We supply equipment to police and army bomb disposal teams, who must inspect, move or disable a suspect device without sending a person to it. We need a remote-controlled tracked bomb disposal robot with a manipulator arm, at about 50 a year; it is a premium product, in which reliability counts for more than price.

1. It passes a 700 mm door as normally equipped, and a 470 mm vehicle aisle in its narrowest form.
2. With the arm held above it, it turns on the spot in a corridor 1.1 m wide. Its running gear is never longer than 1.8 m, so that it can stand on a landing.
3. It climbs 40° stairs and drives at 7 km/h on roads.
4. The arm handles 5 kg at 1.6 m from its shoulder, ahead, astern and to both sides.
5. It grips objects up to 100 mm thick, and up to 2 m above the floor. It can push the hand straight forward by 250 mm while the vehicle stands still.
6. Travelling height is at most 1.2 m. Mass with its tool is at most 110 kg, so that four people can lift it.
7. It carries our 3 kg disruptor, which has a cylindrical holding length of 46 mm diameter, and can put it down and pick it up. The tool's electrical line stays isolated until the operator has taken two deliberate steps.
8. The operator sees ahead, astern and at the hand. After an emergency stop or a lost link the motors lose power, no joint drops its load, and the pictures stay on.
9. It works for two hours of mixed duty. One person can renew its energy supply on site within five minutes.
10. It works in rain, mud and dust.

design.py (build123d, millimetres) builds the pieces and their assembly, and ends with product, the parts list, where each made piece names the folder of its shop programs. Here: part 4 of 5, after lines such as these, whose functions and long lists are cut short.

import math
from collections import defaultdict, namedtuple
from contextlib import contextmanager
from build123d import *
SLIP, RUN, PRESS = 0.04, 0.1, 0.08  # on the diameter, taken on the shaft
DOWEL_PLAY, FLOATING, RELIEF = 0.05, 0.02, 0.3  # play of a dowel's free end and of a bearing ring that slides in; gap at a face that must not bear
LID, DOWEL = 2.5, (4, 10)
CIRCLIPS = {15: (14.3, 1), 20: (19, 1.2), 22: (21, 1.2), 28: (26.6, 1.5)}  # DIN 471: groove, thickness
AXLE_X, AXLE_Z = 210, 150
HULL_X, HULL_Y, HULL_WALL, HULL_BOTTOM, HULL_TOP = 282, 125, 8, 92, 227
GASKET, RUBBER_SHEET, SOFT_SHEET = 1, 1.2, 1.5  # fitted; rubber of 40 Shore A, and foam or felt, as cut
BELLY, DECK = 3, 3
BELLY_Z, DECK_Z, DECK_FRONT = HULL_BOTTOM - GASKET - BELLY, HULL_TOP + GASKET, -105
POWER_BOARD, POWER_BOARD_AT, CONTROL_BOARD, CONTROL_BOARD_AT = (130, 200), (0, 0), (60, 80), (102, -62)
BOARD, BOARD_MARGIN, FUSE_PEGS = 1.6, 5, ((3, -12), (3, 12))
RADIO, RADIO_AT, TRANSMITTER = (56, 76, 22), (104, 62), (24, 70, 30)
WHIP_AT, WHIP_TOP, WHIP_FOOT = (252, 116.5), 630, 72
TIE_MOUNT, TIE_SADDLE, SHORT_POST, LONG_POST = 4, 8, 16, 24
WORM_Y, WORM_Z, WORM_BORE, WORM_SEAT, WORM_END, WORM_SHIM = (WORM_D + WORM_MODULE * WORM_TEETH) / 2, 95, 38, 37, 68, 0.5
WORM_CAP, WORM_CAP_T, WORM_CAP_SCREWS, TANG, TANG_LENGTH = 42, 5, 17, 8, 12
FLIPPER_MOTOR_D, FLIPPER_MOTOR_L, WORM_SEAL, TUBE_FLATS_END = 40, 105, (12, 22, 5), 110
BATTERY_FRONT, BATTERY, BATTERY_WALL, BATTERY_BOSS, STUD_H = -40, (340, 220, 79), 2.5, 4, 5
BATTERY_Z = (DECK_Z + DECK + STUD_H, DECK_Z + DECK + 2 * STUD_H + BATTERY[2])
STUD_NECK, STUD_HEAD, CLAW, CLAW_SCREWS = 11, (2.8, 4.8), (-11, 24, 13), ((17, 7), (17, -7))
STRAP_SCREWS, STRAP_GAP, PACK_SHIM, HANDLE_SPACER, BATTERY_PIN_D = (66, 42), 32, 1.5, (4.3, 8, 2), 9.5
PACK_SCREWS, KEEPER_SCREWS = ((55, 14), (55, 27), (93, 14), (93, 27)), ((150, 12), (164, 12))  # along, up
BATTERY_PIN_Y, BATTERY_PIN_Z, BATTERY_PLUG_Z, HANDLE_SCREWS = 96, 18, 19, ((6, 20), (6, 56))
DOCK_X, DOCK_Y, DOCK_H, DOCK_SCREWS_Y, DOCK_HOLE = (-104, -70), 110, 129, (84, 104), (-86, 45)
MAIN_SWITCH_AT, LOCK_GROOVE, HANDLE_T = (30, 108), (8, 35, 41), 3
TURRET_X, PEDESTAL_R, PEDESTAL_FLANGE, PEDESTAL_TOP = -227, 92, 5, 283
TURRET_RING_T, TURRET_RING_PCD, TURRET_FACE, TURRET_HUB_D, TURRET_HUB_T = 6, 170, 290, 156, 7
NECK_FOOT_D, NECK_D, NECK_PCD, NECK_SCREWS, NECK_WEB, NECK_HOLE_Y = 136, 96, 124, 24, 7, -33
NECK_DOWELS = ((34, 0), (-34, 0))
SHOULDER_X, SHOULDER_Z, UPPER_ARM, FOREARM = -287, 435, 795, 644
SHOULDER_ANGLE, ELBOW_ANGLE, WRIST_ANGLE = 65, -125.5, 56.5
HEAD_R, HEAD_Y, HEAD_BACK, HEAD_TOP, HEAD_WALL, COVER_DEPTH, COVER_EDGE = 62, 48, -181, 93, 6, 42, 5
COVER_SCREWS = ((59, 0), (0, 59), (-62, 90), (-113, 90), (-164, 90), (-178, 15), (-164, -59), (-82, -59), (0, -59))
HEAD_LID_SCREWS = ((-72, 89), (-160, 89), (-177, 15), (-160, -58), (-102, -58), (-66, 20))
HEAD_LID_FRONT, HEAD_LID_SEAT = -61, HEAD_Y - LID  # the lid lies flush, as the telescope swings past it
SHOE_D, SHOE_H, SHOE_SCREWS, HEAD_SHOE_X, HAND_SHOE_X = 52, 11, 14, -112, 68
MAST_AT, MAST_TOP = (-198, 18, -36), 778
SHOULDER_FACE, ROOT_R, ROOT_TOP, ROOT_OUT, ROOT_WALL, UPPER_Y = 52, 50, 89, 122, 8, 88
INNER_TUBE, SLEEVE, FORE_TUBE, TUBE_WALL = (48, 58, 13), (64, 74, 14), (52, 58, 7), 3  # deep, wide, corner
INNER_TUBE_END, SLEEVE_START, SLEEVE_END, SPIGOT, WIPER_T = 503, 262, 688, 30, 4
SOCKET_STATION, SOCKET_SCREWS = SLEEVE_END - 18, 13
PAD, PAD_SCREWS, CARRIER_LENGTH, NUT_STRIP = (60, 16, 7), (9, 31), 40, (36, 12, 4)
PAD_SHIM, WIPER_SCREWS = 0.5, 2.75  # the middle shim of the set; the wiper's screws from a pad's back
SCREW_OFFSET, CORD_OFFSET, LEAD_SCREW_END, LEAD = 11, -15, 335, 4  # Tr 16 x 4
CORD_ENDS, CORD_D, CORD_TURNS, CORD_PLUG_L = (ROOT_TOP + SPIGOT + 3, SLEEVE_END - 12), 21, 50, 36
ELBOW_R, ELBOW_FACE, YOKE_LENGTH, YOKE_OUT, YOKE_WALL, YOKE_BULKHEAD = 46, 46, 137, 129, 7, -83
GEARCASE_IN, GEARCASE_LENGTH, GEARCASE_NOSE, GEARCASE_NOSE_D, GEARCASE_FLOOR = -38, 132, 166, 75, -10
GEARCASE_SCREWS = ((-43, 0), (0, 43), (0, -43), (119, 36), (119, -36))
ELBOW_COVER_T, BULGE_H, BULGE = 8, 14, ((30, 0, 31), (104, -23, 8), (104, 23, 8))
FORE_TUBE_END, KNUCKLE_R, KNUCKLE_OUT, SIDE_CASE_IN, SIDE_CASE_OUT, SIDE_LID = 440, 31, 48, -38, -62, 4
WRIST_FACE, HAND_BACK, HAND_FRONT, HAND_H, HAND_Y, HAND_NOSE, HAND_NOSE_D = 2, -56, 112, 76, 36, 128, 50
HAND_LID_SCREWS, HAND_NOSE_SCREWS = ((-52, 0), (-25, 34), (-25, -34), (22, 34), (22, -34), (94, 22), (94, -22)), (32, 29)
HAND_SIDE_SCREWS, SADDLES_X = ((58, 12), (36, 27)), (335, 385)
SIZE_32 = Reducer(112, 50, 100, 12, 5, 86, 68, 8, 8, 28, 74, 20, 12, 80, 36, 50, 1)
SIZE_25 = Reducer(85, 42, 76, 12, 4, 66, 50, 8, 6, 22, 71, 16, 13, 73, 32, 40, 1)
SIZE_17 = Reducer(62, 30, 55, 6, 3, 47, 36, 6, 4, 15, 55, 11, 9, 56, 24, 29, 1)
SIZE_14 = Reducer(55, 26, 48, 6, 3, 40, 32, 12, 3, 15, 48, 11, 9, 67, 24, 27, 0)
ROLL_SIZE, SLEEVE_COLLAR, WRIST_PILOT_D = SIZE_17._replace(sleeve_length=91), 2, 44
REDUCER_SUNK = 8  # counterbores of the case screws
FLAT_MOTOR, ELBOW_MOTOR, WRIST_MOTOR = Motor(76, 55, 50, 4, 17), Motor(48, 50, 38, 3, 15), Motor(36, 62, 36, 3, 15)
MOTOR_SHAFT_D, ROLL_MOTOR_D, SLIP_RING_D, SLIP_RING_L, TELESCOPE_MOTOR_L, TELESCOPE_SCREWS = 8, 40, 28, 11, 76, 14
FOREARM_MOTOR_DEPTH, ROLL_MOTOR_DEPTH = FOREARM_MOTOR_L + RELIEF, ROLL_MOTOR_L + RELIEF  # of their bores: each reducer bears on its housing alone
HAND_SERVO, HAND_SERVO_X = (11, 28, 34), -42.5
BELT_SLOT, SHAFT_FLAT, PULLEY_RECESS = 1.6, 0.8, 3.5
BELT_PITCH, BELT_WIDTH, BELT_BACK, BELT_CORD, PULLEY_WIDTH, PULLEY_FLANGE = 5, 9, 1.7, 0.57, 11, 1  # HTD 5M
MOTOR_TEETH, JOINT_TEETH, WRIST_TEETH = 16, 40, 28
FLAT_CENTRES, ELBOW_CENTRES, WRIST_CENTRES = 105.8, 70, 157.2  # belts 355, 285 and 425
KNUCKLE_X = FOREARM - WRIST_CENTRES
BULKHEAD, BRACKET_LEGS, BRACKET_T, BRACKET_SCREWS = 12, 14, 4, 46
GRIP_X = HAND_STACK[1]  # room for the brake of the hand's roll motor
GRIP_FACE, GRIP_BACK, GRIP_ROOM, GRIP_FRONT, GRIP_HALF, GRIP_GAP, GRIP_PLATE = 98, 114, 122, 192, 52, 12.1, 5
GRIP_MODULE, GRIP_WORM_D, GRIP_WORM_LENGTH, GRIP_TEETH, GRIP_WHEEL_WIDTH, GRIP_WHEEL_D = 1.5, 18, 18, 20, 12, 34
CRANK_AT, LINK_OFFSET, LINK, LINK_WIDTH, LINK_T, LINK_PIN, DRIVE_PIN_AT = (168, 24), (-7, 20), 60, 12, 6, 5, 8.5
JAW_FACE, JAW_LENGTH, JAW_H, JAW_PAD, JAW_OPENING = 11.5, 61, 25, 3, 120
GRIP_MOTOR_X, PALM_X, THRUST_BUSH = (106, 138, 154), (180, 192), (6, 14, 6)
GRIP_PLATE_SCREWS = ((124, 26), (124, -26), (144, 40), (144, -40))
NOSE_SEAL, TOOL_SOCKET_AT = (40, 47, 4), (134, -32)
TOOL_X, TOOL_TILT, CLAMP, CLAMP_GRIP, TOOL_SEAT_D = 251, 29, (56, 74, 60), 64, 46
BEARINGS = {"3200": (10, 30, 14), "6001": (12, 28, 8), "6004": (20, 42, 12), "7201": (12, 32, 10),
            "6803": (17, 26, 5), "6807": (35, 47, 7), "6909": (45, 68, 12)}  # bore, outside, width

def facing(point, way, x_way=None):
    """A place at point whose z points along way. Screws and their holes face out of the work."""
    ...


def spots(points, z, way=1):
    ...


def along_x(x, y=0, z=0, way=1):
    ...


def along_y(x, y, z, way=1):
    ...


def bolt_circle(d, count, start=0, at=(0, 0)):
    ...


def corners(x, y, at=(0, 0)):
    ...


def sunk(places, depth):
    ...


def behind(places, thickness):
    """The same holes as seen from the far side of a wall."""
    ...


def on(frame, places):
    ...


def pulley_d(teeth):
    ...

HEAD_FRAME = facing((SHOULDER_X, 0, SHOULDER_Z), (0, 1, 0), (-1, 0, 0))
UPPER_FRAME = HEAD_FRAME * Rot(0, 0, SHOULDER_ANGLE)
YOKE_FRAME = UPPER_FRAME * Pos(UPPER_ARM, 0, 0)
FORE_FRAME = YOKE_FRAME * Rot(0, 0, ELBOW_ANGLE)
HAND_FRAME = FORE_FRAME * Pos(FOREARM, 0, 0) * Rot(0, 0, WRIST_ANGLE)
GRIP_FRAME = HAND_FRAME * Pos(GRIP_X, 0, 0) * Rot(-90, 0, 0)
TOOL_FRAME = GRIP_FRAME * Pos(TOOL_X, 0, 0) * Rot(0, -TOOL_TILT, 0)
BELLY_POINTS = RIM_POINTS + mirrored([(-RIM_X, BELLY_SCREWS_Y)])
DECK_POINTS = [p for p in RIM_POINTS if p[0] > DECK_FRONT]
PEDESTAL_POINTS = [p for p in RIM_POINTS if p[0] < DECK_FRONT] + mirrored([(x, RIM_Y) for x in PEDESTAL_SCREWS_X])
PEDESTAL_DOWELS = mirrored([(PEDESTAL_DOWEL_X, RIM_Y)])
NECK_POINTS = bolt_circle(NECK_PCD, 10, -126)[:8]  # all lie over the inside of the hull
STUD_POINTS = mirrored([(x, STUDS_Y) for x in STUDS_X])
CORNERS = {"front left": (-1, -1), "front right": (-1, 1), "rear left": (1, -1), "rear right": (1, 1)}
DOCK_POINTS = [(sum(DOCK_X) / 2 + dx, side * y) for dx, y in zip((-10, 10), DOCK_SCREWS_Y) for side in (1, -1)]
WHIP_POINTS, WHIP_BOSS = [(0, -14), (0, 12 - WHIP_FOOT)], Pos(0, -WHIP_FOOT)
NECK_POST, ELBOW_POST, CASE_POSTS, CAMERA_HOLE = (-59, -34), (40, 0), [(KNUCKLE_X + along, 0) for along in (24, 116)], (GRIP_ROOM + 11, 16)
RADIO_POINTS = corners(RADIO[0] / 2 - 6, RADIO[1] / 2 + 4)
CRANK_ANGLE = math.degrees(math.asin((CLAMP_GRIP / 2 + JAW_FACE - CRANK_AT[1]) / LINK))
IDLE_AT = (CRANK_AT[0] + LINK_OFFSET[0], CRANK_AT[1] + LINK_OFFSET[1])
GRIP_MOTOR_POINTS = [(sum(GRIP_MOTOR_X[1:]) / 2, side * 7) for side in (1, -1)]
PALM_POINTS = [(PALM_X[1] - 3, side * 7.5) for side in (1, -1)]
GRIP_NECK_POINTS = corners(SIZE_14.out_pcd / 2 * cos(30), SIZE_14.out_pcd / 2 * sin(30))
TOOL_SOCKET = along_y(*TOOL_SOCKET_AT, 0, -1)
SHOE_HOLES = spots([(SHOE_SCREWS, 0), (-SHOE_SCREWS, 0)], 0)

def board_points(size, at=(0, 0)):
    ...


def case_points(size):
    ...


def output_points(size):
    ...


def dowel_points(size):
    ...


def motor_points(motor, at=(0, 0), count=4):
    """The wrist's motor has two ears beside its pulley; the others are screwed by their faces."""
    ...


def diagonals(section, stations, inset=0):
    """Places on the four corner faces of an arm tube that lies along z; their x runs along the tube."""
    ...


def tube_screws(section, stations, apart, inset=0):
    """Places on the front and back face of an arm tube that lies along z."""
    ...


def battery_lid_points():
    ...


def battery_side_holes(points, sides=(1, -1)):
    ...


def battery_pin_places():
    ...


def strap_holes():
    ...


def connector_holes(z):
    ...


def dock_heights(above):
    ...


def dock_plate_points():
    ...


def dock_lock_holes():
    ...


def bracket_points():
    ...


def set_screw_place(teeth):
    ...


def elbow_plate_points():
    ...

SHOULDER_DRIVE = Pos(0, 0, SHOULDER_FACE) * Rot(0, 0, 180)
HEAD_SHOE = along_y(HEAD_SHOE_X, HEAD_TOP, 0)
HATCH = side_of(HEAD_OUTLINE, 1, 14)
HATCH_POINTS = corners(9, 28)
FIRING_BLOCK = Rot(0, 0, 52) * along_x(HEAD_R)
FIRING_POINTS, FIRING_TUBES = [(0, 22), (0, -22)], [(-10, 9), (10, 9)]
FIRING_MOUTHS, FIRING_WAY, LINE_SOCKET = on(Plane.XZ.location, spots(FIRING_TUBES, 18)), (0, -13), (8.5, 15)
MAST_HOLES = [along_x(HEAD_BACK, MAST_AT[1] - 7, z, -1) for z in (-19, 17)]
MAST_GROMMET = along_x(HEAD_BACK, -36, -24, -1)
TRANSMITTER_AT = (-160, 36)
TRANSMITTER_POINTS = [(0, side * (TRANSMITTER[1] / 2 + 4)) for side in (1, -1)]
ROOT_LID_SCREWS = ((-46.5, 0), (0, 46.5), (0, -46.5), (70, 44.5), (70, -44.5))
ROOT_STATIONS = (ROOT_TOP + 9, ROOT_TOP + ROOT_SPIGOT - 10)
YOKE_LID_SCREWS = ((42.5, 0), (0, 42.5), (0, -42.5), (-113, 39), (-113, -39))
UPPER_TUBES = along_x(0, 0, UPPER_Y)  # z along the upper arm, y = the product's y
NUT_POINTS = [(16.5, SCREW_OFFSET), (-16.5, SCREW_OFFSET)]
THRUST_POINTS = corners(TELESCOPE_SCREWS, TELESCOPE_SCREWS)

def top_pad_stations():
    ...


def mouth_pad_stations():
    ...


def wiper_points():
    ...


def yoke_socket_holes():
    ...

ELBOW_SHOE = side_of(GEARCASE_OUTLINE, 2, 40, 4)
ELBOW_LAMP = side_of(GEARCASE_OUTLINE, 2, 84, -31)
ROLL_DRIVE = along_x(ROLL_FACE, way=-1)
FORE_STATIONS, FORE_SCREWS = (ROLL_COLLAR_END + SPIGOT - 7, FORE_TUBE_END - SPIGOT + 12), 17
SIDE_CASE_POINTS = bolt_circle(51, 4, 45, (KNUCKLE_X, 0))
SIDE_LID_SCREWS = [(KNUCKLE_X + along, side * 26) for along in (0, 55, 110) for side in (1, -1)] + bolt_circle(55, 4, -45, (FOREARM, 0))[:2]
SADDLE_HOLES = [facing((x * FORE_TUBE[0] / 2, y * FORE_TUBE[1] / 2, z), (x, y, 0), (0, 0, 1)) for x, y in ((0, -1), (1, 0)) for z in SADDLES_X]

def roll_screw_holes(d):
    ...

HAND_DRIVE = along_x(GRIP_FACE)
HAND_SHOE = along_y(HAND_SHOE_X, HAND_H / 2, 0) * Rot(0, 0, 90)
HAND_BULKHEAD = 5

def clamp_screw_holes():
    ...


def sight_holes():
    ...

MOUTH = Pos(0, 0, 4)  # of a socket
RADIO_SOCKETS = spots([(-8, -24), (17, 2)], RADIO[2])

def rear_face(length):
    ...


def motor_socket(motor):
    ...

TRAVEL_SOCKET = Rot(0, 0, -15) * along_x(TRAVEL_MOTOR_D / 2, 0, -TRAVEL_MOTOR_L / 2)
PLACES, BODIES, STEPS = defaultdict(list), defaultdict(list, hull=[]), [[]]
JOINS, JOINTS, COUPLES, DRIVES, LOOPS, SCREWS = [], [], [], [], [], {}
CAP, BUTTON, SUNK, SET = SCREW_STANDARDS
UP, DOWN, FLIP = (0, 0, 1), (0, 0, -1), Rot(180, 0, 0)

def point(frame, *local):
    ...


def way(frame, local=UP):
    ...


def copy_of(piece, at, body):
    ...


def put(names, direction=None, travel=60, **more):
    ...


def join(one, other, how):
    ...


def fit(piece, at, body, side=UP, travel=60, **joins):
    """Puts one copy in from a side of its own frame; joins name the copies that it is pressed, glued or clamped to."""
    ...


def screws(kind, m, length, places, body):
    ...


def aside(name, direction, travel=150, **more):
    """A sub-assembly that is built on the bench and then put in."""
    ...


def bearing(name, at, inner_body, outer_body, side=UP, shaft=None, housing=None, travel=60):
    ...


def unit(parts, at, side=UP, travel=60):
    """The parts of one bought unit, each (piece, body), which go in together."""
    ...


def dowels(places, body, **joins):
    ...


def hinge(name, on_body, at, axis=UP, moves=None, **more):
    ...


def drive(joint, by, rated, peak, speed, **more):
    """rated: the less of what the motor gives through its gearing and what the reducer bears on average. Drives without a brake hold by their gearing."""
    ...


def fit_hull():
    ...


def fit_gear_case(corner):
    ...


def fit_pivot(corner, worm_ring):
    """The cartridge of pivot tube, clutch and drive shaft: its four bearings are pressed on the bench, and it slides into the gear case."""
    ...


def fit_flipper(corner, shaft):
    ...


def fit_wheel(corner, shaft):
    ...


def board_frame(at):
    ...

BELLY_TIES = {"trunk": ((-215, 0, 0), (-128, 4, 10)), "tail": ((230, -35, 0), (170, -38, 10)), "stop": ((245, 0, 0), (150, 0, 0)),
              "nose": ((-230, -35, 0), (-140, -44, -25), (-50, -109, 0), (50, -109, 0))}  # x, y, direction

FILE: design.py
def fit_belly():
    fit_tie("feeder", along_y(AXLE_X, WORM_Z - WORM_CAP / 2, 212, -1), "hull", "Gear case-4", (0, 1, 0))
    fit("Hull gasket", Pos(0, 0, HULL_BOTTOM - RUBBER_SHEET), "hull", DOWN)
    with aside("belly", list(DOWN), 80):
        plate = fit("Belly plate", Pos(0, 0, BELLY_Z), "hull")
        for piece, size, at in (("Power board", POWER_BOARD, POWER_BOARD_AT), ("Control board", CONTROL_BOARD, CONTROL_BOARD_AT)):
            for place in spots(board_points(size, at), BELLY_Z):
                fit("Standoff", place, "hull", DOWN, press=plate)
            fit(piece, board_frame(at), "hull")
            screws(CAP, 3, 8, on(board_frame(at), spots(board_points(size), BOARD)), "hull")
        for name, points in BELLY_TIES.items():
            for k, (x, y, angle) in enumerate(points, 1):
                fit_tie(f"{name} {k}", Pos(x, y, BELLY_Z + BELLY) * Rot(0, 0, angle), "hull", plate)
        radio_at = Pos(*RADIO_AT, BELLY_Z + BELLY)
        fit("Radio", radio_at, "hull")
        screws(CAP, 3, 6, on(radio_at, spots(RADIO_POINTS, 3)), "hull")
    screws(BUTTON, 4, 12, spots(BELLY_POINTS, BELLY_Z, -1), "hull")


DOCK_FRAME = Pos(0, 0, DECK_Z + DECK)
DOCK_PLATE = DOCK_FRAME * along_x(DOCK_X[1])


def fit_studs(at, screw_length):
    for place in on(at, spots(STUD_POINTS, 0)):
        fit("Battery stud", place, "hull")
    screws(SUNK, 4, screw_length, on(at, spots(STUD_POINTS, STUD_HEAD[1])), "hull")


def fit_deck():
    fit("Deck gasket", Pos(0, 0, HULL_TOP), "hull")
    fit("Seam strip", along_x(DECK_FRONT, 0, DECK_Z), "hull", travel=10, glue="Pedestal-1")
    with aside("deck", list(UP), 20):
        fit("Dock", DOCK_FRAME, "hull")
        switch_at = DOCK_FRAME * along_x(DOCK_X[0], *MAIN_SWITCH_AT, -1)
        fit("Main switch", switch_at, "hull")
        fit("Main switch nut", switch_at * rear_face(2.5), "hull")
        fit_tie("dock", DOCK_FRAME * along_x(DOCK_X[0] + 2.5, DOCK_HOLE[1] + 15, 28) * Rot(0, 0, 90), "hull", "Dock-1")
        with aside("dock plate", [1, 0, 0]):
            fit("Dock plate", DOCK_PLATE, "hull")
            for z in dock_heights(BATTERY_PLUG_Z):
                fit("Battery socket", DOCK_PLATE * Pos(0, z), "hull", DOWN)
                screws(BUTTON, 3, 6, on(DOCK_PLATE * Pos(0, z), connector_holes(LID)), "hull")
        screws(BUTTON, 3, 8, on(DOCK_PLATE, spots(dock_plate_points(), LID)), "hull")
        fit("Deck", Pos(0, 0, DECK_Z), "hull", DOWN)
        screws(BUTTON, 5, 10, spots(DOCK_POINTS, DECK_Z, -1), "hull")
        fit_studs(DOCK_FRAME * Pos(BATTERY_FRONT, 0), 8)
        fit("Whip antenna", DOCK_FRAME * Pos(*WHIP_AT), "hull")
        screws(BUTTON, 3, 6, on(DOCK_FRAME * Pos(*WHIP_AT), spots(WHIP_POINTS, 3)), "hull")
    screws(BUTTON, 4, 12, spots(DECK_POINTS, DECK_Z + DECK), "hull")


def fit_batteries():
    for tier, z in zip(("lower", "upper"), BATTERY_Z):
        at, plug = Pos(BATTERY_FRONT, 0, z), along_x(0, 0, BATTERY_PLUG_Z, -1)
        with aside(tier + " battery", None, path=[[40, 0, 0], [0, 0, 400]]):
            fit("Battery case", at, "hull")
            put([copy_of("Battery plug", at * plug * Pos(0, 0, -BATTERY_WALL), "hull")], path=[[30, 0, 0], [0, 0, -60]])
            screws(BUTTON, 3, 6, on(at * plug, connector_holes(0)), "hull")
            fit("Cell pack", at, "hull", DOWN, 80)
            for y in (BATTERY[1] / 2 - BATTERY_WALL, BATTERY_WALL + PACK_SHIM - BATTERY[1] / 2):
                fit("Pack shim", at * along_y(0, y, 0, -1), "hull", (0, -1, 0))
            screws(BUTTON, 4, 10, on(at, battery_side_holes(PACK_SCREWS)), "hull")
            for side in (1, -1):
                middle = ((KEEPER_SCREWS[0][0] + KEEPER_SCREWS[1][0]) / 2, side * BATTERY[1] / 2, KEEPER_SCREWS[0][1])
                fit("Latch keeper", at * facing(middle, (0, side, 0), (-side, 0, 0)), "hull")
            screws(BUTTON, 4, 12, on(at, sunk(battery_side_holes(KEEPER_SCREWS), -LID)), "hull")
            fit("Battery lid", at, "hull", DOWN)
            screws(SUNK, 3, 8, on(at, spots(battery_lid_points(), 0, -1)), "hull")
            for place in on(at, spots(STUD_POINTS, 0)):
                fit("Battery claw", place, "hull", DOWN)
                screws(SUNK, 3, 8, on(place, spots(CLAW_SCREWS, -STUD_H, -1)), "hull")
            fit_studs(at * Pos(0, 0, BATTERY[2]), 12)
            fit("Battery strap", at, "hull", (1, 0, 0))
            screws(BUTTON, 5, 10, on(at, sunk(strap_holes(), -3)), "hull")
            for place in on(at, battery_pin_places()):
                fit("Battery pin", place, "hull")
            if tier == "upper":
                for place in on(at, battery_side_holes(HANDLE_SCREWS, [-1])):
                    fit("Handle spacer", place, "hull")
                fit("Battery handle", at * along_y(0, -BATTERY[1] / 2 - HANDLE_SPACER[2], 0, -1), "hull")
                screws(BUTTON, 4, 10, on(at, sunk(battery_side_holes(HANDLE_SCREWS, [-1]), -HANDLE_SPACER[2] - HANDLE_T)), "hull")
    screws(CAP, 5, 12, on(DOCK_FRAME, sunk(dock_lock_holes(), DOCK_Y - BATTERY_PIN_Y - LOCK_GROOVE[0] / 2 - 12)), "hull")  # their tips bear in the pins' grooves


# ---------------------------------------------------------------- joints of the arm
def fit_reducer(joint, size, sleeve, at, case_body, output_body, screw_length, output_at=None):
    """A strain-wave unit with its cable sleeve, screwed into the housing from the output side; output_at: as the next link is turned."""
    rotor, output_at = joint.lower() + " wave generator", output_at or at
    output, generator = copy_of(joint + " flexspline", output_at, output_body), copy_of(joint + " wave generator", at, rotor)
    put([copy_of(joint + " reducer case", at, case_body), output, generator], way(at), 90)
    screws(CAP, size.m, screw_length, on(at, spots(case_points(size), -2 - REDUCER_SUNK)), case_body)
    dowels(on(output_at, spots(dowel_points(size), 0)), output_body, glue=output)  # retaining compound: no press force goes through the crossed rollers
    tube = fit(sleeve, at, output_body, travel=100, press=output)
    hinge(rotor, case_body, at)
    return generator, tube


def gear_to(joint, axis_joint, ratio):
    COUPLES.append({"follows": joint.lower() + " wave generator", "drive": axis_joint, "ratio": ratio,
                    "between": [joint + " wave generator-1", joint + " flexspline-1"], "unit": True})


def fit_motor_pulley(at, body, side):
    fit("Motor pulley", at, body, side, 20)
    screws(SET, 4, 5, on(at, sunk([set_screw_place(MOTOR_TEETH)], (pulley_d(MOTOR_TEETH) - MOTOR_SHAFT_D) / 2 + 0.5 - 5)), body)


def belt_frames(size, at, centres):
    """The large pulley, the small pulley and the middle of the belt, for a reducer whose x points to its motor."""
    end = at * Pos(0, 0, -size.shaft_end)
    return end, end * Pos(centres, 0, PULLEY_WIDTH) * Rot(0, 180, 0), end * Pos(0, 0, PULLEY_WIDTH / 2)


def fit_belt_stage(joint, size, at, centres, piece, belt_piece, body):
    (large_at, small_at, belt_at), name = belt_frames(size, at, centres), joint.lower()
    belt = copy_of(belt_piece, belt_at, body)
    put([belt], in_place="wound")  # endless: the large pulley goes into it while the motor is loose in its slots, which is then drawn tight
    large = fit(piece, large_at, name + " wave generator", DOWN, 20)
    clip_at = large_at * Pos(0, 0, PULLEY_RECESS - CIRCLIPS[size.shaft_d][1] - RUN / 2)
    fit(f"Circlip {size.shaft_d}", clip_at, name + " wave generator", DOWN, 20, snap=joint + " wave generator-1")
    hinge(name + " motor shaft", body, small_at, DOWN)
    COUPLES.append({"follows": name + " motor shaft", "drive": name + " wave generator", "between": [f"Motor pulley-{len(PLACES['Motor pulley'])}", large], "belt": belt})


def fit_gearmotor(joint, piece, motor, face, body, wall, socket_angle):
    """A gearmotor behind a wall, with its screws; face is the frame of its shaft."""
    shaft_body = joint.lower() + " motor shaft"
    parts = [copy_of(piece, face * Rot(0, 0, socket_angle), body), copy_of(piece + " shaft", face, shaft_body)]
    put(parts, way(face, DOWN))
    screws(CAP if motor is WRIST_MOTOR else SUNK, motor.m, 2 * wall + 2, on(face, spots(motor_points(motor), wall)), body)
    return parts


def fit_flat_drive(joint, at, body, socket_angle):
    """Motor, bracket and belt of the turret or the shoulder."""
    _, small_at, _ = belt_frames(SIZE_32, at, FLAT_CENTRES)
    bracket_at = at * Pos(FLAT_CENTRES, 0, -SIZE_32.length - BULKHEAD) * FLIP
    with aside(joint.lower() + " motor", way(bracket_at), 100):
        fit("Motor bracket", bracket_at, body)
        face = bracket_at * Pos(0, 0, BRACKET_LEGS + BRACKET_T) * Rot(0, 180, 0)
        motor = fit_gearmotor(joint, "Flat gearmotor", FLAT_MOTOR, face, body, BRACKET_T, socket_angle)
        fit_motor_pulley(small_at, joint.lower() + " motor shaft", DOWN)
    screws(CAP, 5, 30, on(bracket_at, spots([(0, y) for _, y in bracket_points()], BRACKET_LEGS + BRACKET_T)), body)
    fit_belt_stage(joint, SIZE_32, at, FLAT_CENTRES, "Shoulder pulley", "Belt 355", body)
    return motor


TURRET_FRAME = Pos(TURRET_X, 0, 0)
TURRET_DRIVE = TURRET_FRAME * Pos(0, 0, TURRET_FACE)
HEAD_FLOOR = SHOULDER_FACE - SIZE_32.length - BULKHEAD


def fit_turret():
    dowels(spots(PEDESTAL_DOWELS, HULL_TOP), "hull", press="Hull-1")
    with aside("turret", list(UP)):
        fit("Pedestal", TURRET_FRAME, "hull")
        fit_reducer("Turret", SIZE_32, "Shoulder sleeve", TURRET_DRIVE, "hull", "turret", 50)
        ring_at = TURRET_FRAME * Pos(0, 0, PEDESTAL_TOP)
        ring = fit("Turret ring", ring_at, "hull")
        screws(BUTTON, 4, 14, on(ring_at, spots(bolt_circle(TURRET_RING_PCD, 4, 45), TURRET_RING_T)), "hull")
        fit("Turret seal", ring_at * Pos(0, 0, TURRET_RING_T), "hull", glue=ring)
        fit("Turret hub", TURRET_DRIVE, "turret")
        screws(CAP, SIZE_32.out_m, 20, on(TURRET_DRIVE, spots(output_points(SIZE_32), TURRET_HUB_T)), "turret")
        with aside("neck", list(UP)):
            fit("Shoulder housing", HEAD_FRAME, "turret")
            neck = fit("Neck", TURRET_DRIVE * Pos(0, 0, TURRET_HUB_T), "turret", DOWN)
            for place in on(TURRET_FRAME, spots(NECK_DOWELS, SHOULDER_Z - HEAD_R - 6)):
                fit("Neck dowel", place, "turret", DOWN, 20, press=neck)
            screws(CAP, 6, 16, on(TURRET_FRAME, spots(corners(NECK_SCREWS, NECK_SCREWS), SHOULDER_Z - HEAD_R - NECK_WEB, -1)), "turret")
        screws(CAP, 5, 16, on(TURRET_DRIVE, spots(NECK_POINTS, 0, -1)), "turret")
        motor = fit_flat_drive("Turret", TURRET_DRIVE, "hull", 180)
    screws(CAP, 4, 16, spots(PEDESTAL_POINTS, DECK_Z + PEDESTAL_FLANGE), "hull")
    # Abeam, the controller limits the reach with 5 kg to 1660 on the tyres (212 N m against a righting 264) and to 1180 on the bare
    # tracks (143 against 171), and to less on a slope, by its tilt sensor. Ahead and astern the flippers bear the full 1890.
    hinge("turret", "hull", TURRET_DRIVE, range=[-200, 200])
    gear_to("Turret", "turret", -80)
    drive("turret", motor, 150, 390, 30)


def fit_shoulder():
    at = HEAD_FRAME * SHOULDER_DRIVE
    fit_reducer("Shoulder", SIZE_32, "Shoulder sleeve", at, "turret", "upper arm", 50, UPPER_FRAME * Pos(0, 0, SHOULDER_FACE))
    motor = fit_flat_drive("Shoulder", at, "turret", 45)
    transmitter_at = HEAD_FRAME * Pos(*TRANSMITTER_AT, HEAD_FLOOR)
    fit("Video transmitter", transmitter_at, "turret", DOWN)
    screws(CAP, 4, 12, on(transmitter_at, spots(TRANSMITTER_POINTS, -3, -1)), "turret")
    fit("Shoulder lid", HEAD_FRAME * Pos(0, 0, HEAD_LID_SEAT), "turret")
    screws(SUNK, 3, 8, on(HEAD_FRAME, spots(HEAD_LID_SCREWS, HEAD_Y)), "turret")
    fit("Hatch", HEAD_FRAME * HATCH, "turret")
    screws(CAP, 3, 12, on(HEAD_FRAME * HATCH, spots(HATCH_POINTS, 7)), "turret")
    block = fit("Firing block", HEAD_FRAME * FIRING_BLOCK, "turret")
    for place in on(HEAD_FRAME * FIRING_BLOCK, FIRING_MOUTHS):
        fit("Line socket", place, "turret", press=block)
    screws(CAP, 3, 6, on(HEAD_FRAME * FIRING_BLOCK, spots(FIRING_POINTS, 3)), "turret")
    fit_shoe(HEAD_FRAME * HEAD_SHOE * Rot(0, 0, 90), "turret")
    fit("Mast grommet", HEAD_FRAME * MAST_GROMMET, "turret", travel=12, snap="Shoulder housing-1")
    fit("Mast bracket", HEAD_FRAME, "turret", (-1, 0, 0), 20)
    screws(CAP, 4, 12, on(HEAD_FRAME, sunk(MAST_HOLES, -5)), "turret")
    fit("Mast antenna", HEAD_FRAME * along_y(*MAST_AT), "turret")
    fit("Arm root", UPPER_FRAME, "upper arm")
    screws(CAP, SIZE_32.out_m, 20, on(UPPER_FRAME, spots(output_points(SIZE_32), SHOULDER_FACE + ROOT_WALL)), "upper arm")
    fit("Cord plug", TELESCOPE * Pos(0, CORD_OFFSET, CORD_ENDS[0] - CORD_PLUG_L), "upper arm", press="Arm root-1")
    fit_tie("neck", HEAD_FRAME * Pos(*NECK_POST, HEAD_FLOOR) * FLIP * Rot(0, 0, 90), "turret", height=LONG_POST)
    fit_tie("head", HEAD_FRAME * along_y(-95, HEAD_TOP - HEAD_WALL, -36, -1), "turret", "Shoulder housing-1", (0, -1, 0))
    fit_tie("root", UPPER_FRAME * Pos(58, 0, SHOULDER_FACE + ROOT_WALL), "upper arm", "Arm root-1")
    hinge("shoulder", "turret", at, moves="upper arm", range=[-85, 125])  # less while it leans back over the batteries
    gear_to("Shoulder", "shoulder", -160)
    drive("shoulder", motor, 280, 480, 15)


def fit_shoe(at, body):
    fit("Accessory shoe", at, body)
    screws(SUNK, 4, 16, on(at, sunk(SHOE_HOLES, -SHOE_H)), body)


def fit_roll_drive(joint, rotor, stack, size, sleeve, at, housing, case_body, output_body, screw_length):
    """A frameless motor directly on the wave generator; stack: its stator."""
    *fixed, moving = unit([*((piece, case_body) for piece in stack), (rotor, joint.lower() + " wave generator")], at * Pos(0, 0, -size.length - RELIEF), travel=100)
    generator, tube = fit_reducer(joint, size, sleeve, at, case_body, output_body, screw_length)
    for part in fixed:
        join(part, housing, "glue")
    join(moving, generator, "glue")
    return [fixed[0], moving], tube


def fit_gripper():
    """Fitted to the hand's roll flange; each jaw hangs on two cranks and two idle links."""
    at, underside = GRIP_FRAME, -GRIP_GAP - GRIP_PLATE
    fit("Gripper body", at, "gripper", (1, 0, 0))
    screws(CAP, SIZE_14.out_m, 30, on(at * along_x(0), spots(GRIP_NECK_POINTS, GRIP_ROOM)), "gripper")
    fit("Camera bush", at * Pos(*CAMERA_HOLE, underside), "gripper", DOWN, 20, glue="Gripper body-1")
    fit("Tool socket", at * TOOL_SOCKET, "gripper")
    fit("Gripper camera", at, "gripper", DOWN)
    screws(SUNK, 3, 10, on(at, spots(GRIP_MOTOR_POINTS, -GRIP_GAP)), "gripper")
    worm_at = at * along_x(CRANK_AT[0])
    motor = [copy_of("Gripper motor", at, "gripper"), copy_of("Gripper motor output", at * along_x(GRIP_MOTOR_X[2]), "grip worm")]
    put(motor, way(worm_at), 100)
    fit("Thrust ring", at * along_x(GRIP_MOTOR_X[2]), "gripper")
    worm = fit("Gripper worm", worm_at, "grip worm")
    closed, opened = (math.degrees(math.asin((half + JAW_FACE - CRANK_AT[1]) / LINK)) - CRANK_ANGLE for half in (0.1, JAW_OPENING / 2))
    for side, hand in ((1, "left"), (-1, "right")):
        crank, idle, jaw = (f"{hand} {name}" for name in ("crank", "link", "jaw"))
        own = at if side > 0 else at * FLIP
        crank_at, idle_at = (own * Pos(*pivot) * Rot(0, 0, CRANK_ANGLE) for pivot in (CRANK_AT, IDLE_AT))
        jaw_at = crank_at * Pos(LINK, 0) * Rot(0, 0, -CRANK_ANGLE)
        pinned, low = defaultdict(list), -GRIP_WHEEL_WIDTH / 2 - LINK_T
        with aside(hand + " finger", way(own, (0, 1, 0))):
            jaw_copy = fit("Jaw", jaw_at, jaw)
            fit("Jaw pad", jaw_at * along_y(0, JAW_PAD - JAW_FACE, 0, -1), jaw, glue=jaw_copy)
            for link_at, body in ((crank_at, crank), (idle_at, idle)):
                pins = [fit("Jaw pin", link_at * Pos(LINK, 0, low), body)]
                pinned[body].append(fit("Finger link", link_at * Pos(0, 0, low), body, DOWN, press=pins[0]))
                if body == crank:
                    pins.append(fit("Drive pin", link_at * Pos(DRIVE_PIN_AT, 0, low), body, press=pinned[body][0]))
                    wheel_at = at * Pos(CRANK_AT[0], side * CRANK_AT[1]) * Rot(0, 0, (180 + 180 / GRIP_TEETH) * (side < 0))
                    wheel = fit("Gripper wheel", wheel_at, body, (0, 0, side), press=pins[1])
                    pinned[body].append(wheel)
                pinned[body].append(fit("Finger link", link_at * Pos(0, 0, GRIP_WHEEL_WIDTH / 2), body))
                for pin in pins:
                    join(pinned[body][-1], pin, "press")
        for link_at, body in ((crank_at, crank), (idle_at, idle)):
            pin = fit("Pivot pin", link_at * Pos(0, 0, -16), body, (0, 0, side))
            for other in pinned[body]:
                join(other, pin, "press")
        hinge("grip" if side > 0 else crank, "gripper", crank_at, moves=crank, **({"range": [round(closed, 1), round(opened, 1)]} if side > 0 else {}))
        hinge(idle, "gripper", idle_at)
        hinge(jaw, crank, jaw_at)
        LOOPS.append({"between": [jaw, idle], "at": point(idle_at, LINK, 0, 0), "axis": way(idle_at)})
        if side > 0:
            COUPLES.append({"follows": "grip worm", "drive": "grip", "ratio": -GRIP_TEETH, "between": [worm, wheel]})
        else:
            COUPLES.append({"follows": crank, "drive": "grip worm", "ratio": -1 / GRIP_TEETH, "between": [wheel, worm]})
    with aside("palm", way(worm_at), 60):
        palm = fit("Palm", at, "gripper")
        fit("Thrust bush", at * along_x(PALM_X[0]), "gripper", DOWN, press=palm)
    screws(SUNK, 3, 10, on(at, spots(PALM_POINTS, underside, -1)), "gripper")
    fit("Gripper plate", at * Pos(0, 0, GRIP_GAP), "gripper")
    screws(SUNK, 4, 12, on(at, spots(GRIP_PLATE_SCREWS, -underside)), "gripper")
    screws(SUNK, 3, 10, on(at, spots(PALM_POINTS + GRIP_MOTOR_POINTS, -underside)), "gripper")
    hinge("grip worm", "gripper", worm_at)
    drive("grip", motor, 20, 36, 10, brake=False)


def fit_hand():
    at, roll_at = HAND_FRAME, HAND_FRAME * Pos(GRIP_X, 0, 0) * HAND_DRIVE
    with aside("hand", way(at)):
        housing = fit("Hand housing", at, "hand")
        ring_at = roll_at * Pos(0, 0, -SIZE_14.length - ROLL_MOTOR_DEPTH)
        brushes, rings = copy_of("Slip ring", ring_at, "hand"), copy_of("Slip ring rotor", ring_at * Pos(0, 0, 2.1 - SLIP_RING_L), "gripper")
        put([brushes, rings], way(roll_at), 80)
        motor, tube = fit_roll_drive("Hand", "Roll rotor", ("Roll stator", "Roll brake", "Roll encoder"), SIZE_14, "Hand sleeve", roll_at, housing, "hand", "gripper", 22)
        join(brushes, "Roll encoder-1", "glue")
        join(rings, tube, "press")
        nose = fit("Hand nose", at * along_x(0), "hand")
        fit("Nose seal", at * along_x(HAND_NOSE - NOSE_SEAL[2]), "hand", press=nose)
        screws(BUTTON, 3, 8, on(at * along_x(0), spots(corners(*HAND_NOSE_SCREWS), HAND_FRONT + 3)), "hand")
        fit_shoe(at * HAND_SHOE, "hand")
        screws(BUTTON, 3, 6, on(at, spots(HAND_SIDE_SCREWS, -HAND_Y, -1)), "hand")
        fit("Hand servo", at * Pos(HAND_SERVO_X, 0, 3 - HAND_Y), "hand", travel=80, glue=housing)  # with heat-conducting adhesive
        fit_tie("hand", at * along_y(-6, -30, 21), "hand", housing, (0, -1, 0))
        fit_gripper()
    screws(CAP, SIZE_17.out_m, 12, on(at, spots(output_points(SIZE_17), WRIST_FACE + HAND_BULKHEAD)), "hand")
    hinge("hand roll", "hand", roll_at, moves="gripper")
    gear_to("Hand", "hand roll", -100)
    drive("hand roll", motor, 10, 28, 90)


WRIST_DRIVE = FORE_FRAME * Pos(FOREARM, 0, WRIST_FACE) * Rot(0, 0, 180)


def fit_forearm():
    at, tubes, roll_at = FORE_FRAME, FORE_FRAME * along_x(0), FORE_FRAME * ROLL_DRIVE
    with aside("forearm", way(tubes)):
        housing = fit("Roll housing", tubes, "forearm")
        stack = ("Forearm stator", "Forearm brake", "Forearm encoder")
        roll_motor, _ = fit_roll_drive("Roll", "Forearm rotor", stack, ROLL_SIZE, "Roll sleeve", roll_at, housing, "forearm", "elbow", 25)
        fit("Roll flange", roll_at, "elbow")
        screws(CAP, SIZE_17.out_m, 14, on(roll_at, spots(output_points(SIZE_17), 6)), "elbow")
        tube = fit("Forearm tube", tubes, "forearm", glue=housing)
        for k, place in enumerate(on(tubes, behind(SADDLE_HOLES, TUBE_WALL)), 1):
            TIES[f"saddle {k}"] = (fit("Tie saddle", place, "forearm", (1, 0, 0), 120), place * Pos(0, 0, TIE_SADDLE))
        screws(SUNK, 3, 8, on(tubes, SADDLE_HOLES), "forearm")
        fit("Knuckle", at, "forearm", (1, 0, 0), glue=tube)
        screws(SUNK, 4, 10, on(tubes, tube_screws(FORE_TUBE, FORE_STATIONS, FORE_SCREWS)), "forearm")
        with aside("side case", way(at, DOWN)):
            fit("Side case", at, "forearm")
            face = at * Pos(KNUCKLE_X, 0, SIDE_CASE_IN) * FLIP
            wrist_motor = fit_gearmotor("Wrist", "Wrist gearmotor", WRIST_MOTOR, face, "forearm", 3, 0)
            fit_motor_pulley(belt_frames(SIZE_17, WRIST_DRIVE, WRIST_CENTRES)[1], "wrist motor shaft", UP)
            fit_reducer("Wrist", SIZE_17, "Wrist sleeve", WRIST_DRIVE, "forearm", "hand", 25, HAND_FRAME * Pos(0, 0, WRIST_FACE))
            fit_belt_stage("Wrist", SIZE_17, WRIST_DRIVE, WRIST_CENTRES, "Wrist pulley", "Belt 425", "forearm")
            for k, place in enumerate(on(at, spots(CASE_POSTS, SIDE_CASE_IN - 3, -1)), 1):
                fit_tie(f"case {k}", place, "forearm", height=SHORT_POST)
        screws(CAP, 4, 12, on(at, spots(SIDE_CASE_POINTS, SIDE_CASE_IN - 3, -1)), "forearm")
    screws(SUNK, 4, 14, on(at, roll_screw_holes(GEARCASE_NOSE_D)), "elbow")
    hinge("forearm roll", "elbow", roll_at, DOWN, moves="forearm", range=[-180, 180])
    hinge("wrist", "forearm", WRIST_DRIVE, moves="hand", range=[-90 - WRIST_ANGLE, 90 - WRIST_ANGLE])
    gear_to("Roll", "forearm roll", -120)
    gear_to("Wrist", "wrist", -120)
    drive("forearm roll", roll_motor, 27, 60, 40)
    drive("wrist", wrist_motor, 31, 54, 40)

def fit_elbow():
    at, drive_at = FORE_FRAME, FORE_FRAME * Pos(0, 0, ELBOW_FACE)
    fit("Elbow gearcase", at, "elbow")
    fit_reducer("Elbow", SIZE_25, "Elbow sleeve", drive_at, "elbow", "sleeve", 40, YOKE_FRAME * Pos(0, 0, ELBOW_FACE))
    plate_at = at * Pos(0, 0, GEARCASE_FLOOR - 3)
    with aside("elbow motor", way(at, DOWN), 100):
        fit("Motor plate", plate_at, "elbow")
        motor = fit_gearmotor("Elbow", "Elbow gearmotor", ELBOW_MOTOR, at * Pos(ELBOW_CENTRES, 0, GEARCASE_FLOOR) * Rot(0, 180, 0), "elbow", 3, 180)
        fit_motor_pulley(belt_frames(SIZE_25, drive_at, ELBOW_CENTRES)[1], "elbow motor shaft", UP)
    screws(CAP, 3, 10, on(plate_at, spots(elbow_plate_points(), 0, -1)), "elbow")
    fit_belt_stage("Elbow", SIZE_25, drive_at, ELBOW_CENTRES, "Elbow pulley", "Belt 285", "elbow")
    fit_shoe(at * ELBOW_SHOE, "elbow")
    fit("Warning lamp", at * ELBOW_LAMP, "elbow")
    fit("Elbow yoke", YOKE_FRAME, "sleeve")
    screws(CAP, SIZE_25.out_m, 16, on(YOKE_FRAME, spots(output_points(SIZE_25), ELBOW_FACE + YOKE_WALL)), "sleeve")
    fit_tie("yoke", YOKE_FRAME * Pos(-50, 0, ELBOW_FACE + YOKE_WALL), "sleeve", "Elbow yoke-1")
    fit_tie("elbow", at * Pos(*ELBOW_POST, GEARCASE_FLOOR) * FLIP, "elbow", height=LONG_POST)
    hinge("elbow", "sleeve", drive_at, range=[-170 - ELBOW_ANGLE, 130 - ELBOW_ANGLE])
    gear_to("Elbow", "elbow", -160)
    drive("elbow", motor, 130, 220, 20)


TELESCOPE = UPPER_FRAME * UPPER_TUBES
TELESCOPE_RANGE = [ROOT_TOP + WIPER_T - SLEEVE_START, INNER_TUBE_END - SLEEVE_START - 2 * PAD[0]]


def fit_telescope():
    at, screw_at, cord_at = TELESCOPE, TELESCOPE * Pos(0, SCREW_OFFSET), TELESCOPE * Pos(0, CORD_OFFSET)
    with aside("telescope", way(at)):
        fit_elbow()
        fit("Cord plug", cord_at * Pos(0, 0, CORD_ENDS[1]), "sleeve", DOWN, press="Elbow yoke-1")
        motor_at = screw_at * Pos(0, 0, UPPER_ARM + YOKE_BULKHEAD) * FLIP
        motor = unit([("Telescope motor", "sleeve"), ("Telescope motor output", "lead screw")], motor_at, (0, -1, 0))
        with aside("lead screw", way(at, DOWN)):
            lead_screw = fit("Lead screw", screw_at, "lead screw")
            _, outer_ring = bearing("3200", screw_at * Pos(0, 0, SLEEVE_END), "lead screw", "sleeve", shaft=lead_screw)
            fit("Lock nut", screw_at * Pos(0, 0, SLEEVE_END + BEARINGS["3200"][2]), "lead screw")
        join(outer_ring, "Elbow yoke-1", "press")
        fit("Thrust plate", screw_at * Pos(0, 0, SLEEVE_END - 3), "sleeve", DOWN, 400)
        screws(CAP, 4, 35, on(screw_at, spots(THRUST_POINTS, SLEEVE_END - 3, -1)), "sleeve")
        fit("Coiled cord", cord_at * Pos(0, 0, CORD_ENDS[0]), "sleeve", DOWN)
        with aside("outer tube", way(at, DOWN), 600):
            tube = fit("Outer tube", at, "sleeve")
            for side in (1, -1):
                fit("Nut strip", at * along_x(side * (SLEEVE[0] / 2 - TUBE_WALL), 0, SOCKET_STATION, side), "sleeve", (0, side, 0), glue=tube)
        screws(CAP, 5, 14, on(YOKE_FRAME, sunk(yoke_socket_holes(), 7)), "sleeve")
        with aside("inner tube", way(at, DOWN), 400):
            fit("Inner tube", at, "upper arm")
            fit("Nut carrier", at, "upper arm")
            nut = fit("Lead nut", screw_at * Pos(0, 0, INNER_TUBE_END), "upper arm")
            screws(CAP, 3, 8, on(at, spots(NUT_POINTS, INNER_TUBE_END + 4)), "upper arm")
            for place in on(at, diagonals(INNER_TUBE, [INNER_TUBE_END])):
                fit("Pad shim", place, "upper arm")
                fit("Top pad", place * Pos(0, 0, PAD_SHIM), "upper arm")
            screws(CAP, 4, 10, on(at, sunk(diagonals(INNER_TUBE, top_pad_stations()), 4.5 - PAD[2] - PAD_SHIM)), "upper arm")
        for place in on(at, diagonals(SLEEVE, [SLEEVE_START], TUBE_WALL + PAD_SHIM)):
            fit("Pad shim", place * Pos(PAD[0], 0), "sleeve", (-1, 0, 0), 70)
            fit("Mouth pad", place, "sleeve", (-1, 0, 0), 70)
        screws(SUNK, 3, 8, on(at, diagonals(SLEEVE, mouth_pad_stations())), "sleeve")
        fit("Wiper felt", at * Pos(0, 0, SLEEVE_START - SOFT_SHEET), "sleeve", DOWN, 200)
        fit("Wiper", at * Pos(0, 0, SLEEVE_START - WIPER_T), "sleeve", DOWN, 200)
        screws(SUNK, 3, 12, on(at, spots(wiper_points(), SLEEVE_START - WIPER_T, -1)), "sleeve")
    join("Inner tube-1", "Arm root-1", "glue")
    screws(SUNK, 4, 10, on(at, tube_screws(INNER_TUBE, ROOT_STATIONS, 8)), "upper arm")
    JOINTS.append({"name": "telescope", "type": "slide", "on": "upper arm", "moves": "sleeve", "at": point(at, 0, 0, SLEEVE_START), "axis": way(at), "range": TELESCOPE_RANGE})
    hinge("lead screw", "sleeve", screw_at * Pos(0, 0, SLEEVE_END))
    COUPLES.append({"follows": "lead screw", "drive": "telescope", "ratio": 360 / LEAD, "between": [lead_screw, nut], "unit": True})
    drive("telescope", motor, 750, 1500, 40, brake=False)


def fit_covers():
    """The lids go on after the harnesses are laid."""
    for piece, frame, z, thickness, points, kind, length, body in (
            ("Shoulder cover", HEAD_FRAME, -HEAD_Y, -3, COVER_SCREWS, CAP, 10, "turret"),
            ("Root lid", UPPER_FRAME, ROOT_OUT, LID, ROOT_LID_SCREWS, BUTTON, 8, "upper arm"),
            ("Yoke lid", YOKE_FRAME, YOKE_OUT, LID, YOKE_LID_SCREWS, BUTTON, 8, "sleeve"),
            ("Elbow cover", FORE_FRAME, GEARCASE_IN, -ELBOW_COVER_T, GEARCASE_SCREWS, BUTTON, 14, "elbow"),
            ("Side lid", FORE_FRAME, SIDE_CASE_OUT, -SIDE_LID, SIDE_LID_SCREWS, BUTTON, 10, "forearm"),
            ("Hand lid", HAND_FRAME, HAND_Y - LID, LID, HAND_LID_SCREWS, SUNK, 8, "hand")):
        side = 1 if thickness > 0 else -1
        fit(piece, frame * Pos(0, 0, z), body, (0, 0, side))
        screws(kind, 3, length, on(frame, spots(points, z + thickness, side)), body)


def fit_tool():
    at = TOOL_FRAME
    with aside("tool", way(GRIP_FRAME, (1, 0, 0)), 200):
        fit("Tool clamp", at, "tool")
        fit("Disruptor", at, "tool", travel=260)
        screws(SET, 6, 12, on(at, sunk(clamp_screw_holes(), (CLAMP[1] - TOOL_SEAT_D) / 2 - 12)), "tool")
        fit("Tool sight", at, "tool", (1, 0, 0))
        screws(CAP, 4, 10, on(at, sunk(sight_holes(), -4)), "tool")
    # The jaws grip the clamp in its grooves, and the tool comes away only once they open
    JOINTS.append({"name": "tool", "type": "slide", "on": "gripper", "moves": "tool", "at": point(at), "axis": way(GRIP_FRAME, (1, 0, 0)), "range": [0, 200], "loose": True})


def fit_robot():
    fit_hull()
    worm_rings = {corner: fit_gear_case(corner) for corner in CORNERS}
    shafts = {corner: fit_pivot(corner, worm_rings[corner]) for corner in CORNERS}
    fit_belly()
    fit_turret()
    fit_shoulder()
    fit_deck()
    for corner, shaft in shafts.items():
        fit_flipper(corner, shaft)
        fit_wheel(corner, shaft)
    fit_telescope()
    fit_forearm()
    fit_hand()
    fit_covers()
    fit_batteries()
    fit_tool()
    wire_hull()
    wire_supply()
    wire_turret()
    wire_arm()


# ================================================================ wiring
# Rails: two 25.2 V packs in parallel (30 A fuse each) feed VBAT. The main switch feeds the 12 V 2 A converter (cameras, sight, radio,
# video transmitter), the 5 V 1 A converter (control board, angle sensors) and, through the stop button, the coils of all power relays,
# which the controller also drops when the link is lost. Without drive power every brake closes; radio and cameras stay alive.
# The controller precharges both drive rails through 15 ohm, and closes their contactors only once it reads them back within 4 V of the packs.
# Each motor has its own drive on the CAN bus, and a feed behind a contactor whose fuse is below what its wires and contacts bear:
#   travel 4 x 15 A on two contacts and two wires a pole (the drives take 13 A at most), flipper 4 x 7.5 A, angle sensors: corner harnesses
#   turret 10 A: turret motor lead      shoulder 10 A: trunk
#   telescope, elbow (with the warning lamp), forearm roll, wrist, hand roll: 10 A, looped through from drive to drive; all five together,
#   at full speed with the rated load, take 9.5 A      grip: from the fused 2 A output of the hand's servo, through the slip ring
# The bus runs at 500 kbit/s in one line from the control board to the gripper's motor, with 120 ohm at each of these two ends.
# Pairs in the arm are twisted and screened, each screen earthed at one end, and the cameras have a return of their own.
# Tool outputs, 24 V 1.5 A: TOOL to the socket on the gripper, LINE to the sockets on the shoulder. Each pair is shorted and cut off
# on both poles until the stop button is out, the arming relay is in and the operator works its own relay.
CORNER_TAGS = {corner: "".join(name[0] for name in corner.upper().split()) for corner in CORNERS}
CAN, VIDEO, HAND, SIGHT, TOOL, LINE = ("CANH", "CANL"), *((name + "_P", name + "_N") for name in ("VIDEO", "HAND", "SIGHT", "TOOL", "LINE"))
RELAY_PINS, SENSE_PINS = ("PRECHARGE", "TOOL_ARM", "TOOL_ON", "LINE_ON"), ("SENSE_L", "SENSE_R")
LINK_PINS = ("+12V", "+5V", "GND", "ENABLE", *CAN, *VIDEO, *("ANGLE_" + tag for tag in CORNER_TAGS.values()), *SENSE_PINS, *RELAY_PINS)
TRUNK_PINS = ("SHOULDER", "CANH", "+12V", "VIDEO_P", "ARM", "", "TOOL_P", "LINE_P", "GND", "CANL", "GND", "VIDEO_N", "GND", "", "TOOL_N", "LINE_N")
ARM_PINS = ("ARM", "GND", *CAN, "+12V", "GND", *HAND, *SIGHT, *TOOL)  # of the coiled cord, the arm's plugs and the slip ring
TURRET_PINS, RADIO_PINS = ("TURRET", "CANH", "GND", "CANL"), ("+12V", "GND", "RADIO_TX", "RADIO_RX")
SWITCH_PINS, STOP_PINS = ("AUX", "ON"), ("ON", "ARMED")
XT60_PLUS, XT60_MINUS = 2, 1  # XT60: the minus lies at the bevelled end
COLOURS = {"GND": "black", "CANH": "yellow", "CANL": "green", "+12V": "orange", "+5V": "violet"}
SIGNAL, FINE, FEED, HEAVY = (f"AWG{size} silicone" for size in (26, 22, 18, 16))
BATTERY_WIRE, ARM_FEED, ARM_SIGNAL = "6 mm2 silicone", "AWG16 PTFE", "AWG26 PTFE"
COAX, PAIR = {"kind": "coax RG178", "d": 1.8}, {"kind": "2x0.09 screened twisted pair, PTFE robot cable", "d": 1.9}
HIGH_CURRENT = {"amps": 12, "mm2": 1.35}  # Mini-Fit Plus and Micro-Fit Plus contacts
HARNESSES, TIES = [], {}


def corner_pins(tag):
    return "TRAVEL_" + tag, "TRAVEL_" + tag, "CANH", "+5V", "ANGLE_" + tag, "CANH", "FLIPPER_" + tag, "GND", "GND", "CANL", "GND", "", "CANL", "GND"


def camera_pins(name):
    return "+12V", "GND", name + "_P", name + "_N"


def fit_tie(name, at, body, host=None, side=UP, height=TIE_MOUNT):
    """An adhesive mount on host, or a screwed post; x runs along the bundle."""
    mount = fit("Tie mount", at, body, side, 90, glue=host) if host else fit(f"Tie post {height}", at, body)
    TIES[name] = (mount, at * Pos(0, 0, height))


def ties(bundle, *names, early=False):
    """Early ties are put through their mounts before the place is built over."""
    return {name: {"tie": mount, "at": point(at, 0, 0, bundle / 2 + 0.1), "along": way(at, (1, 0, 0)), **({"after": mount} if early else {})}
            for name in names for mount, at in [TIES[name]]}


def end(piece, local, by, copy=1, **more):
    at = PLACES[piece][copy - 1] * local
    return {"on": f"{piece}-{copy}", "by": by, "at": point(at), "out": way(at), "row": way(at, (1, 0, 0)), **more}


def header(board, ref, **more):
    return {"board": board + " board-1", "ref": ref, **more}


def splice(at, body, **more):
    return {"by": "splice", "at": point(at), "along": way(at, (1, 0, 0)), "body": body, **more}


def inline(at, body, mates):
    """One half of a plug pair where two modules of the arm part; its wires leave along z."""
    return {"by": "Micro-Fit 2x6", "at": point(at), "out": way(at), "row": way(at, (1, 0, 0)), "body": body, "mates": mates, "fitted_in_place": True, **HIGH_CURRENT}


def wire(net, start, finish, size=SIGNAL, amps=0.05):
    return [net, start, finish, f"{size} {COLOURS.get(net, 'red' if amps > 0.1 else 'blue' if net.endswith('_N') else 'white')}", amps]


def drive_wires(rail, start, pins, finish, size, amps, signal=SIGNAL):
    """Supply, return and CAN pair to pins 1 to 4 of a motor's drive."""
    loads = ((rail, size, amps), ("GND", size, amps), ("CANH", signal), ("CANL", signal))
    return [wire(net, f"{start}.{pin}", f"{finish}.{k}", *load) for k, (pin, (net, *load)) in enumerate(zip(pins, loads), 1)]


def two_pins(pins):
    """Two pins, or the first of two that follow each other."""
    return pins if isinstance(pins, tuple) else (pins, pins + 1)


def two_wires(nets, start, pins, finish, far_pins, size=ARM_SIGNAL, amps=0.05):
    return [wire(net, f"{start}.{a}", f"{finish}.{b}", size, amps) for net, a, b in zip(nets, two_pins(pins), two_pins(far_pins))]


def pair(nets, start, pins, finish, far_pins):
    cores = zip(nets, two_pins(pins), two_pins(far_pins), ("white", "blue"))
    return {**PAIR, "from": start, "to": finish, "cores": [[net, str(a), str(b), colour, 1 if nets in (TOOL, LINE) else 0.05] for net, a, b, colour in cores]}


def arm_bus(start, finish, hops, more=()):
    """The arm's twelve conductors through one module; supply and CAN go by hops, each (end, first pin, end, first pin, amps)."""
    feeds = [one for *hop, amps in hops for one in two_wires(ARM_PINS[:2], *hop, ARM_FEED, amps)]
    through = [pair(nets, start, pin, finish, pin) for nets in (HAND, SIGHT, TOOL) for pin in [ARM_PINS.index(nets[0]) + 1]]
    return {"wires": feeds + two_wires(ARM_PINS[4:6], start, 5, finish, 5, amps=0.45) + list(more),
            "cables": through + [pair(CAN, near, pin + 2, far, far_pin + 2) for near, pin, far, far_pin, _ in hops]}


def straight_wires(nets, start, finish, amps, size=SIGNAL):
    return [wire(net, f"{start}.{k}", f"{finish}.{k}", size, amps if net == "GND" or net[0] == "+" or size != SIGNAL else 0.05) for k, net in enumerate(nets, 1)]


def via(frame, *points):
    return [point(frame, *local) for local in points]


def harness(name, after, ends, holds, runs, wires=(), cover=None, **more):
    """Each run is its start, its free length, the points that it is led along, and its finish."""
    runs = [{"via": [start, length, *points, finish], **({"cover": cover} if cover else {})} for start, length, points, finish in runs]
    HARNESSES.append({"name": name, "after": after, "ends": ends, "holds": holds, "runs": runs, "wires": list(wires), **more})


def wire_hull():
    world = Location()
    ways = {"travel": (130, ((66, 62, 146), (100, 44, 132), (130, 30, 129))), "flipper": (110, ((40, 76, 160), (18, 88, 188))),
            "sensor": (125, ((66, 72, 150), (110, 73, 150)))}
    for k, (corner, (fore, side)) in enumerate(CORNERS.items(), 1):
        tag = CORNER_TAGS[corner]
        harness(corner.capitalize(), "@turret",
                {"board": header("Power", f"J{k + 2}", keyed="by its length"), "travel": end("Travel motor", TRAVEL_SOCKET * MOUTH, "Mini-Fit 2x3", k),
                 "flipper": end("Flipper motor", rear_face(FLIPPER_MOTOR_L) * MOUTH, "Mini-Fit 2x2", k, keyed="by a label"),
                 "sensor": end("Angle sensor", Pos(0, 0, 8), "lead", k)}, {},
                [("board", length, [[fore * x, side * y, z] for x, y, z in points], unit_end) for unit_end, (length, points) in ways.items()],
                drive_wires("TRAVEL_" + tag, "board", (1, 8, 3, 10), "travel", HEAVY, 6.5) + two_wires(("TRAVEL_" + tag, "GND"), "board", (2, 9), "travel", 5, HEAVY, 6.5)
                + drive_wires("FLIPPER_" + tag, "board", (7, 14, 6, 13), "flipper", FEED, 4.7)
                + [wire(net, f"board.{pin}", f"sensor.{n}") for n, (net, pin) in enumerate((("+5V", 4), ("ANGLE_" + tag, 5), ("GND", 11)), 1)], "twisted")
    harness("Turret motor", "@turret",
            {"board": header("Power", "J7", keyed="by its length", **HIGH_CURRENT), "motor": end("Flat gearmotor", motor_socket(FLAT_MOTOR) * MOUTH, "Mini-Fit 2x3", **HIGH_CURRENT)}, {},
            [("board", 90, via(world, (-42, -18, 160), (-46, -4, 180)), "motor")], drive_wires("TURRET", "board", (1, 3, 2, 4), "motor", HEAVY, 7), "twisted")
    harness("Board link", "Radio-1", {"power": header("Power", "J10"), "control": header("Control", "J1")}, {},
            [("power", 65, via(world, (68, -38, 140)), "control")], straight_wires(LINK_PINS, "power", "control", 1), "braid")
    harness("Radio", "Radio-1", {"control": header("Control", "J4", keyed="by its length"), "radio": end("Radio", RADIO_SOCKETS[0] * MOUTH, "JST XH 4")}, {},
            [("control", 105, via(world, (104, -20, 135), (98, 20, 140)), "radio")], straight_wires(RADIO_PINS, "control", "radio", 0.5), "twisted")
    for k, (name, fore, spans) in enumerate((("nose", -1, (95, 120, 105)), ("tail", 1, (65,))), 1):
        holds = [f"{name} {n + 1}" for n in range(len(BELLY_TIES[name]))]
        last_leg = via(world, (80, -110, 112), (98, -102, 130)) if fore < 0 else via(world, (146, -50, 108), (134, -60, 126))
        harness(name.capitalize() + " camera", "@turret",
                {"control": header("Control", f"J{k + 1}", keyed="by its length"), "camera": end("Drive camera", rear_face(40), "lead", k)}, ties(3, *holds),
                [("camera", 135, via(world, (fore * 288, -14, 156), (fore * 272, -35, 112)), holds[0]),
                 *((start, length, [], finish) for start, length, finish in zip(holds, spans, holds[1:])), (holds[-1], 90, last_leg, "control")],
                straight_wires(camera_pins(name.upper()), "control", "camera", 0.2), "twisted")
    harness("Whip feeder", "@turret",
            {"radio": end("Radio", RADIO_SOCKETS[1] * MOUTH, "SMA"), "whip": end("Whip antenna", WHIP_BOSS * rear_face(DECK + 1), "lead")}, ties(COAX["d"], "feeder"),
            [("radio", 155, via(world, (128, 64, 185), (160, 66, 210)), "feeder"), ("feeder", 75, via(world, (234, 60, 202), (250, 46, 206)), "whip")],
            cables=[{**COAX, "from": "radio", "to": "whip"}])


def wire_supply():
    world, (hole_x, hole_y) = Location(), DOCK_HOLE
    ways = {"Lower": (210, ((-93, 12, 255), (hole_x - 3, hole_y - 15, 231), (-70, 26, 208), (-24, -8, 175))),
            "Upper": (275, ((-93, 10, 330), (hole_x - 3, hole_y, 280), (hole_x, hole_y, 231), (-66, 42, 203), (-22, 22, 175)))}
    for k, (tier, (length, points)) in enumerate(ways.items(), 1):
        poles = (f"BAT{k}", "GND")
        harness(tier + " dock lead", "Deck-1",
                {"board": header("Power", f"J{k}", keyed="either way", mm2=6), "socket": end("Battery socket", rear_face(5), "solder", k, pitch=7)}, {},
                [("socket", length, via(world, *points), "board")], two_wires(poles, "board", (XT60_PLUS, XT60_MINUS), "socket", 1, BATTERY_WIRE, 27), "braid")
        harness(tier + " pack lead", f"Cell pack-{k}",
                {"pack": end("Cell pack", along_x(40, 50, 34, -1), "lead", k, pitch=7), "plug": end("Battery plug", rear_face(5), "solder", k, pitch=7)}, {},
                [("pack", 78, via(PLACES["Cell pack"][k - 1], (24, 25, 27)), "plug")], straight_wires(poles, "pack", "plug", 27, BATTERY_WIRE))
    harness("Main switch", "Deck-1", {"board": header("Power", "J9", keyed="by its length"), "main": end("Main switch", rear_face(18), "solder", pitch=4)}, ties(4, "dock"),
            [("dock", 210, via(world, (hole_x, hole_y + 14, 231), (-60, 58, 208), (-6, 44, 185)), "board"),
             ("dock", 105, via(world, (-88, 50, 290), (-76, 46, 325)), "main")], straight_wires(SWITCH_PINS, "board", "main", 2.5, FINE), "braid")
    harness("Stop button", "@turret", {"board": header("Power", "J11", keyed="by its length"), "stop": end("Stop button", rear_face(32), "lead", pitch=8)}, ties(3, "stop 1", "stop 2"),
            [("stop", 140, via(world, (292, 40, 166), (272, 8, 122)), "stop 1"), ("stop 1", 98, [], "stop 2"), ("stop 2", 120, via(world, (96, 2, 104), (70, 10, 130)), "board")],
            straight_wires(STOP_PINS, "board", "stop", 1.5, FINE), "twisted")
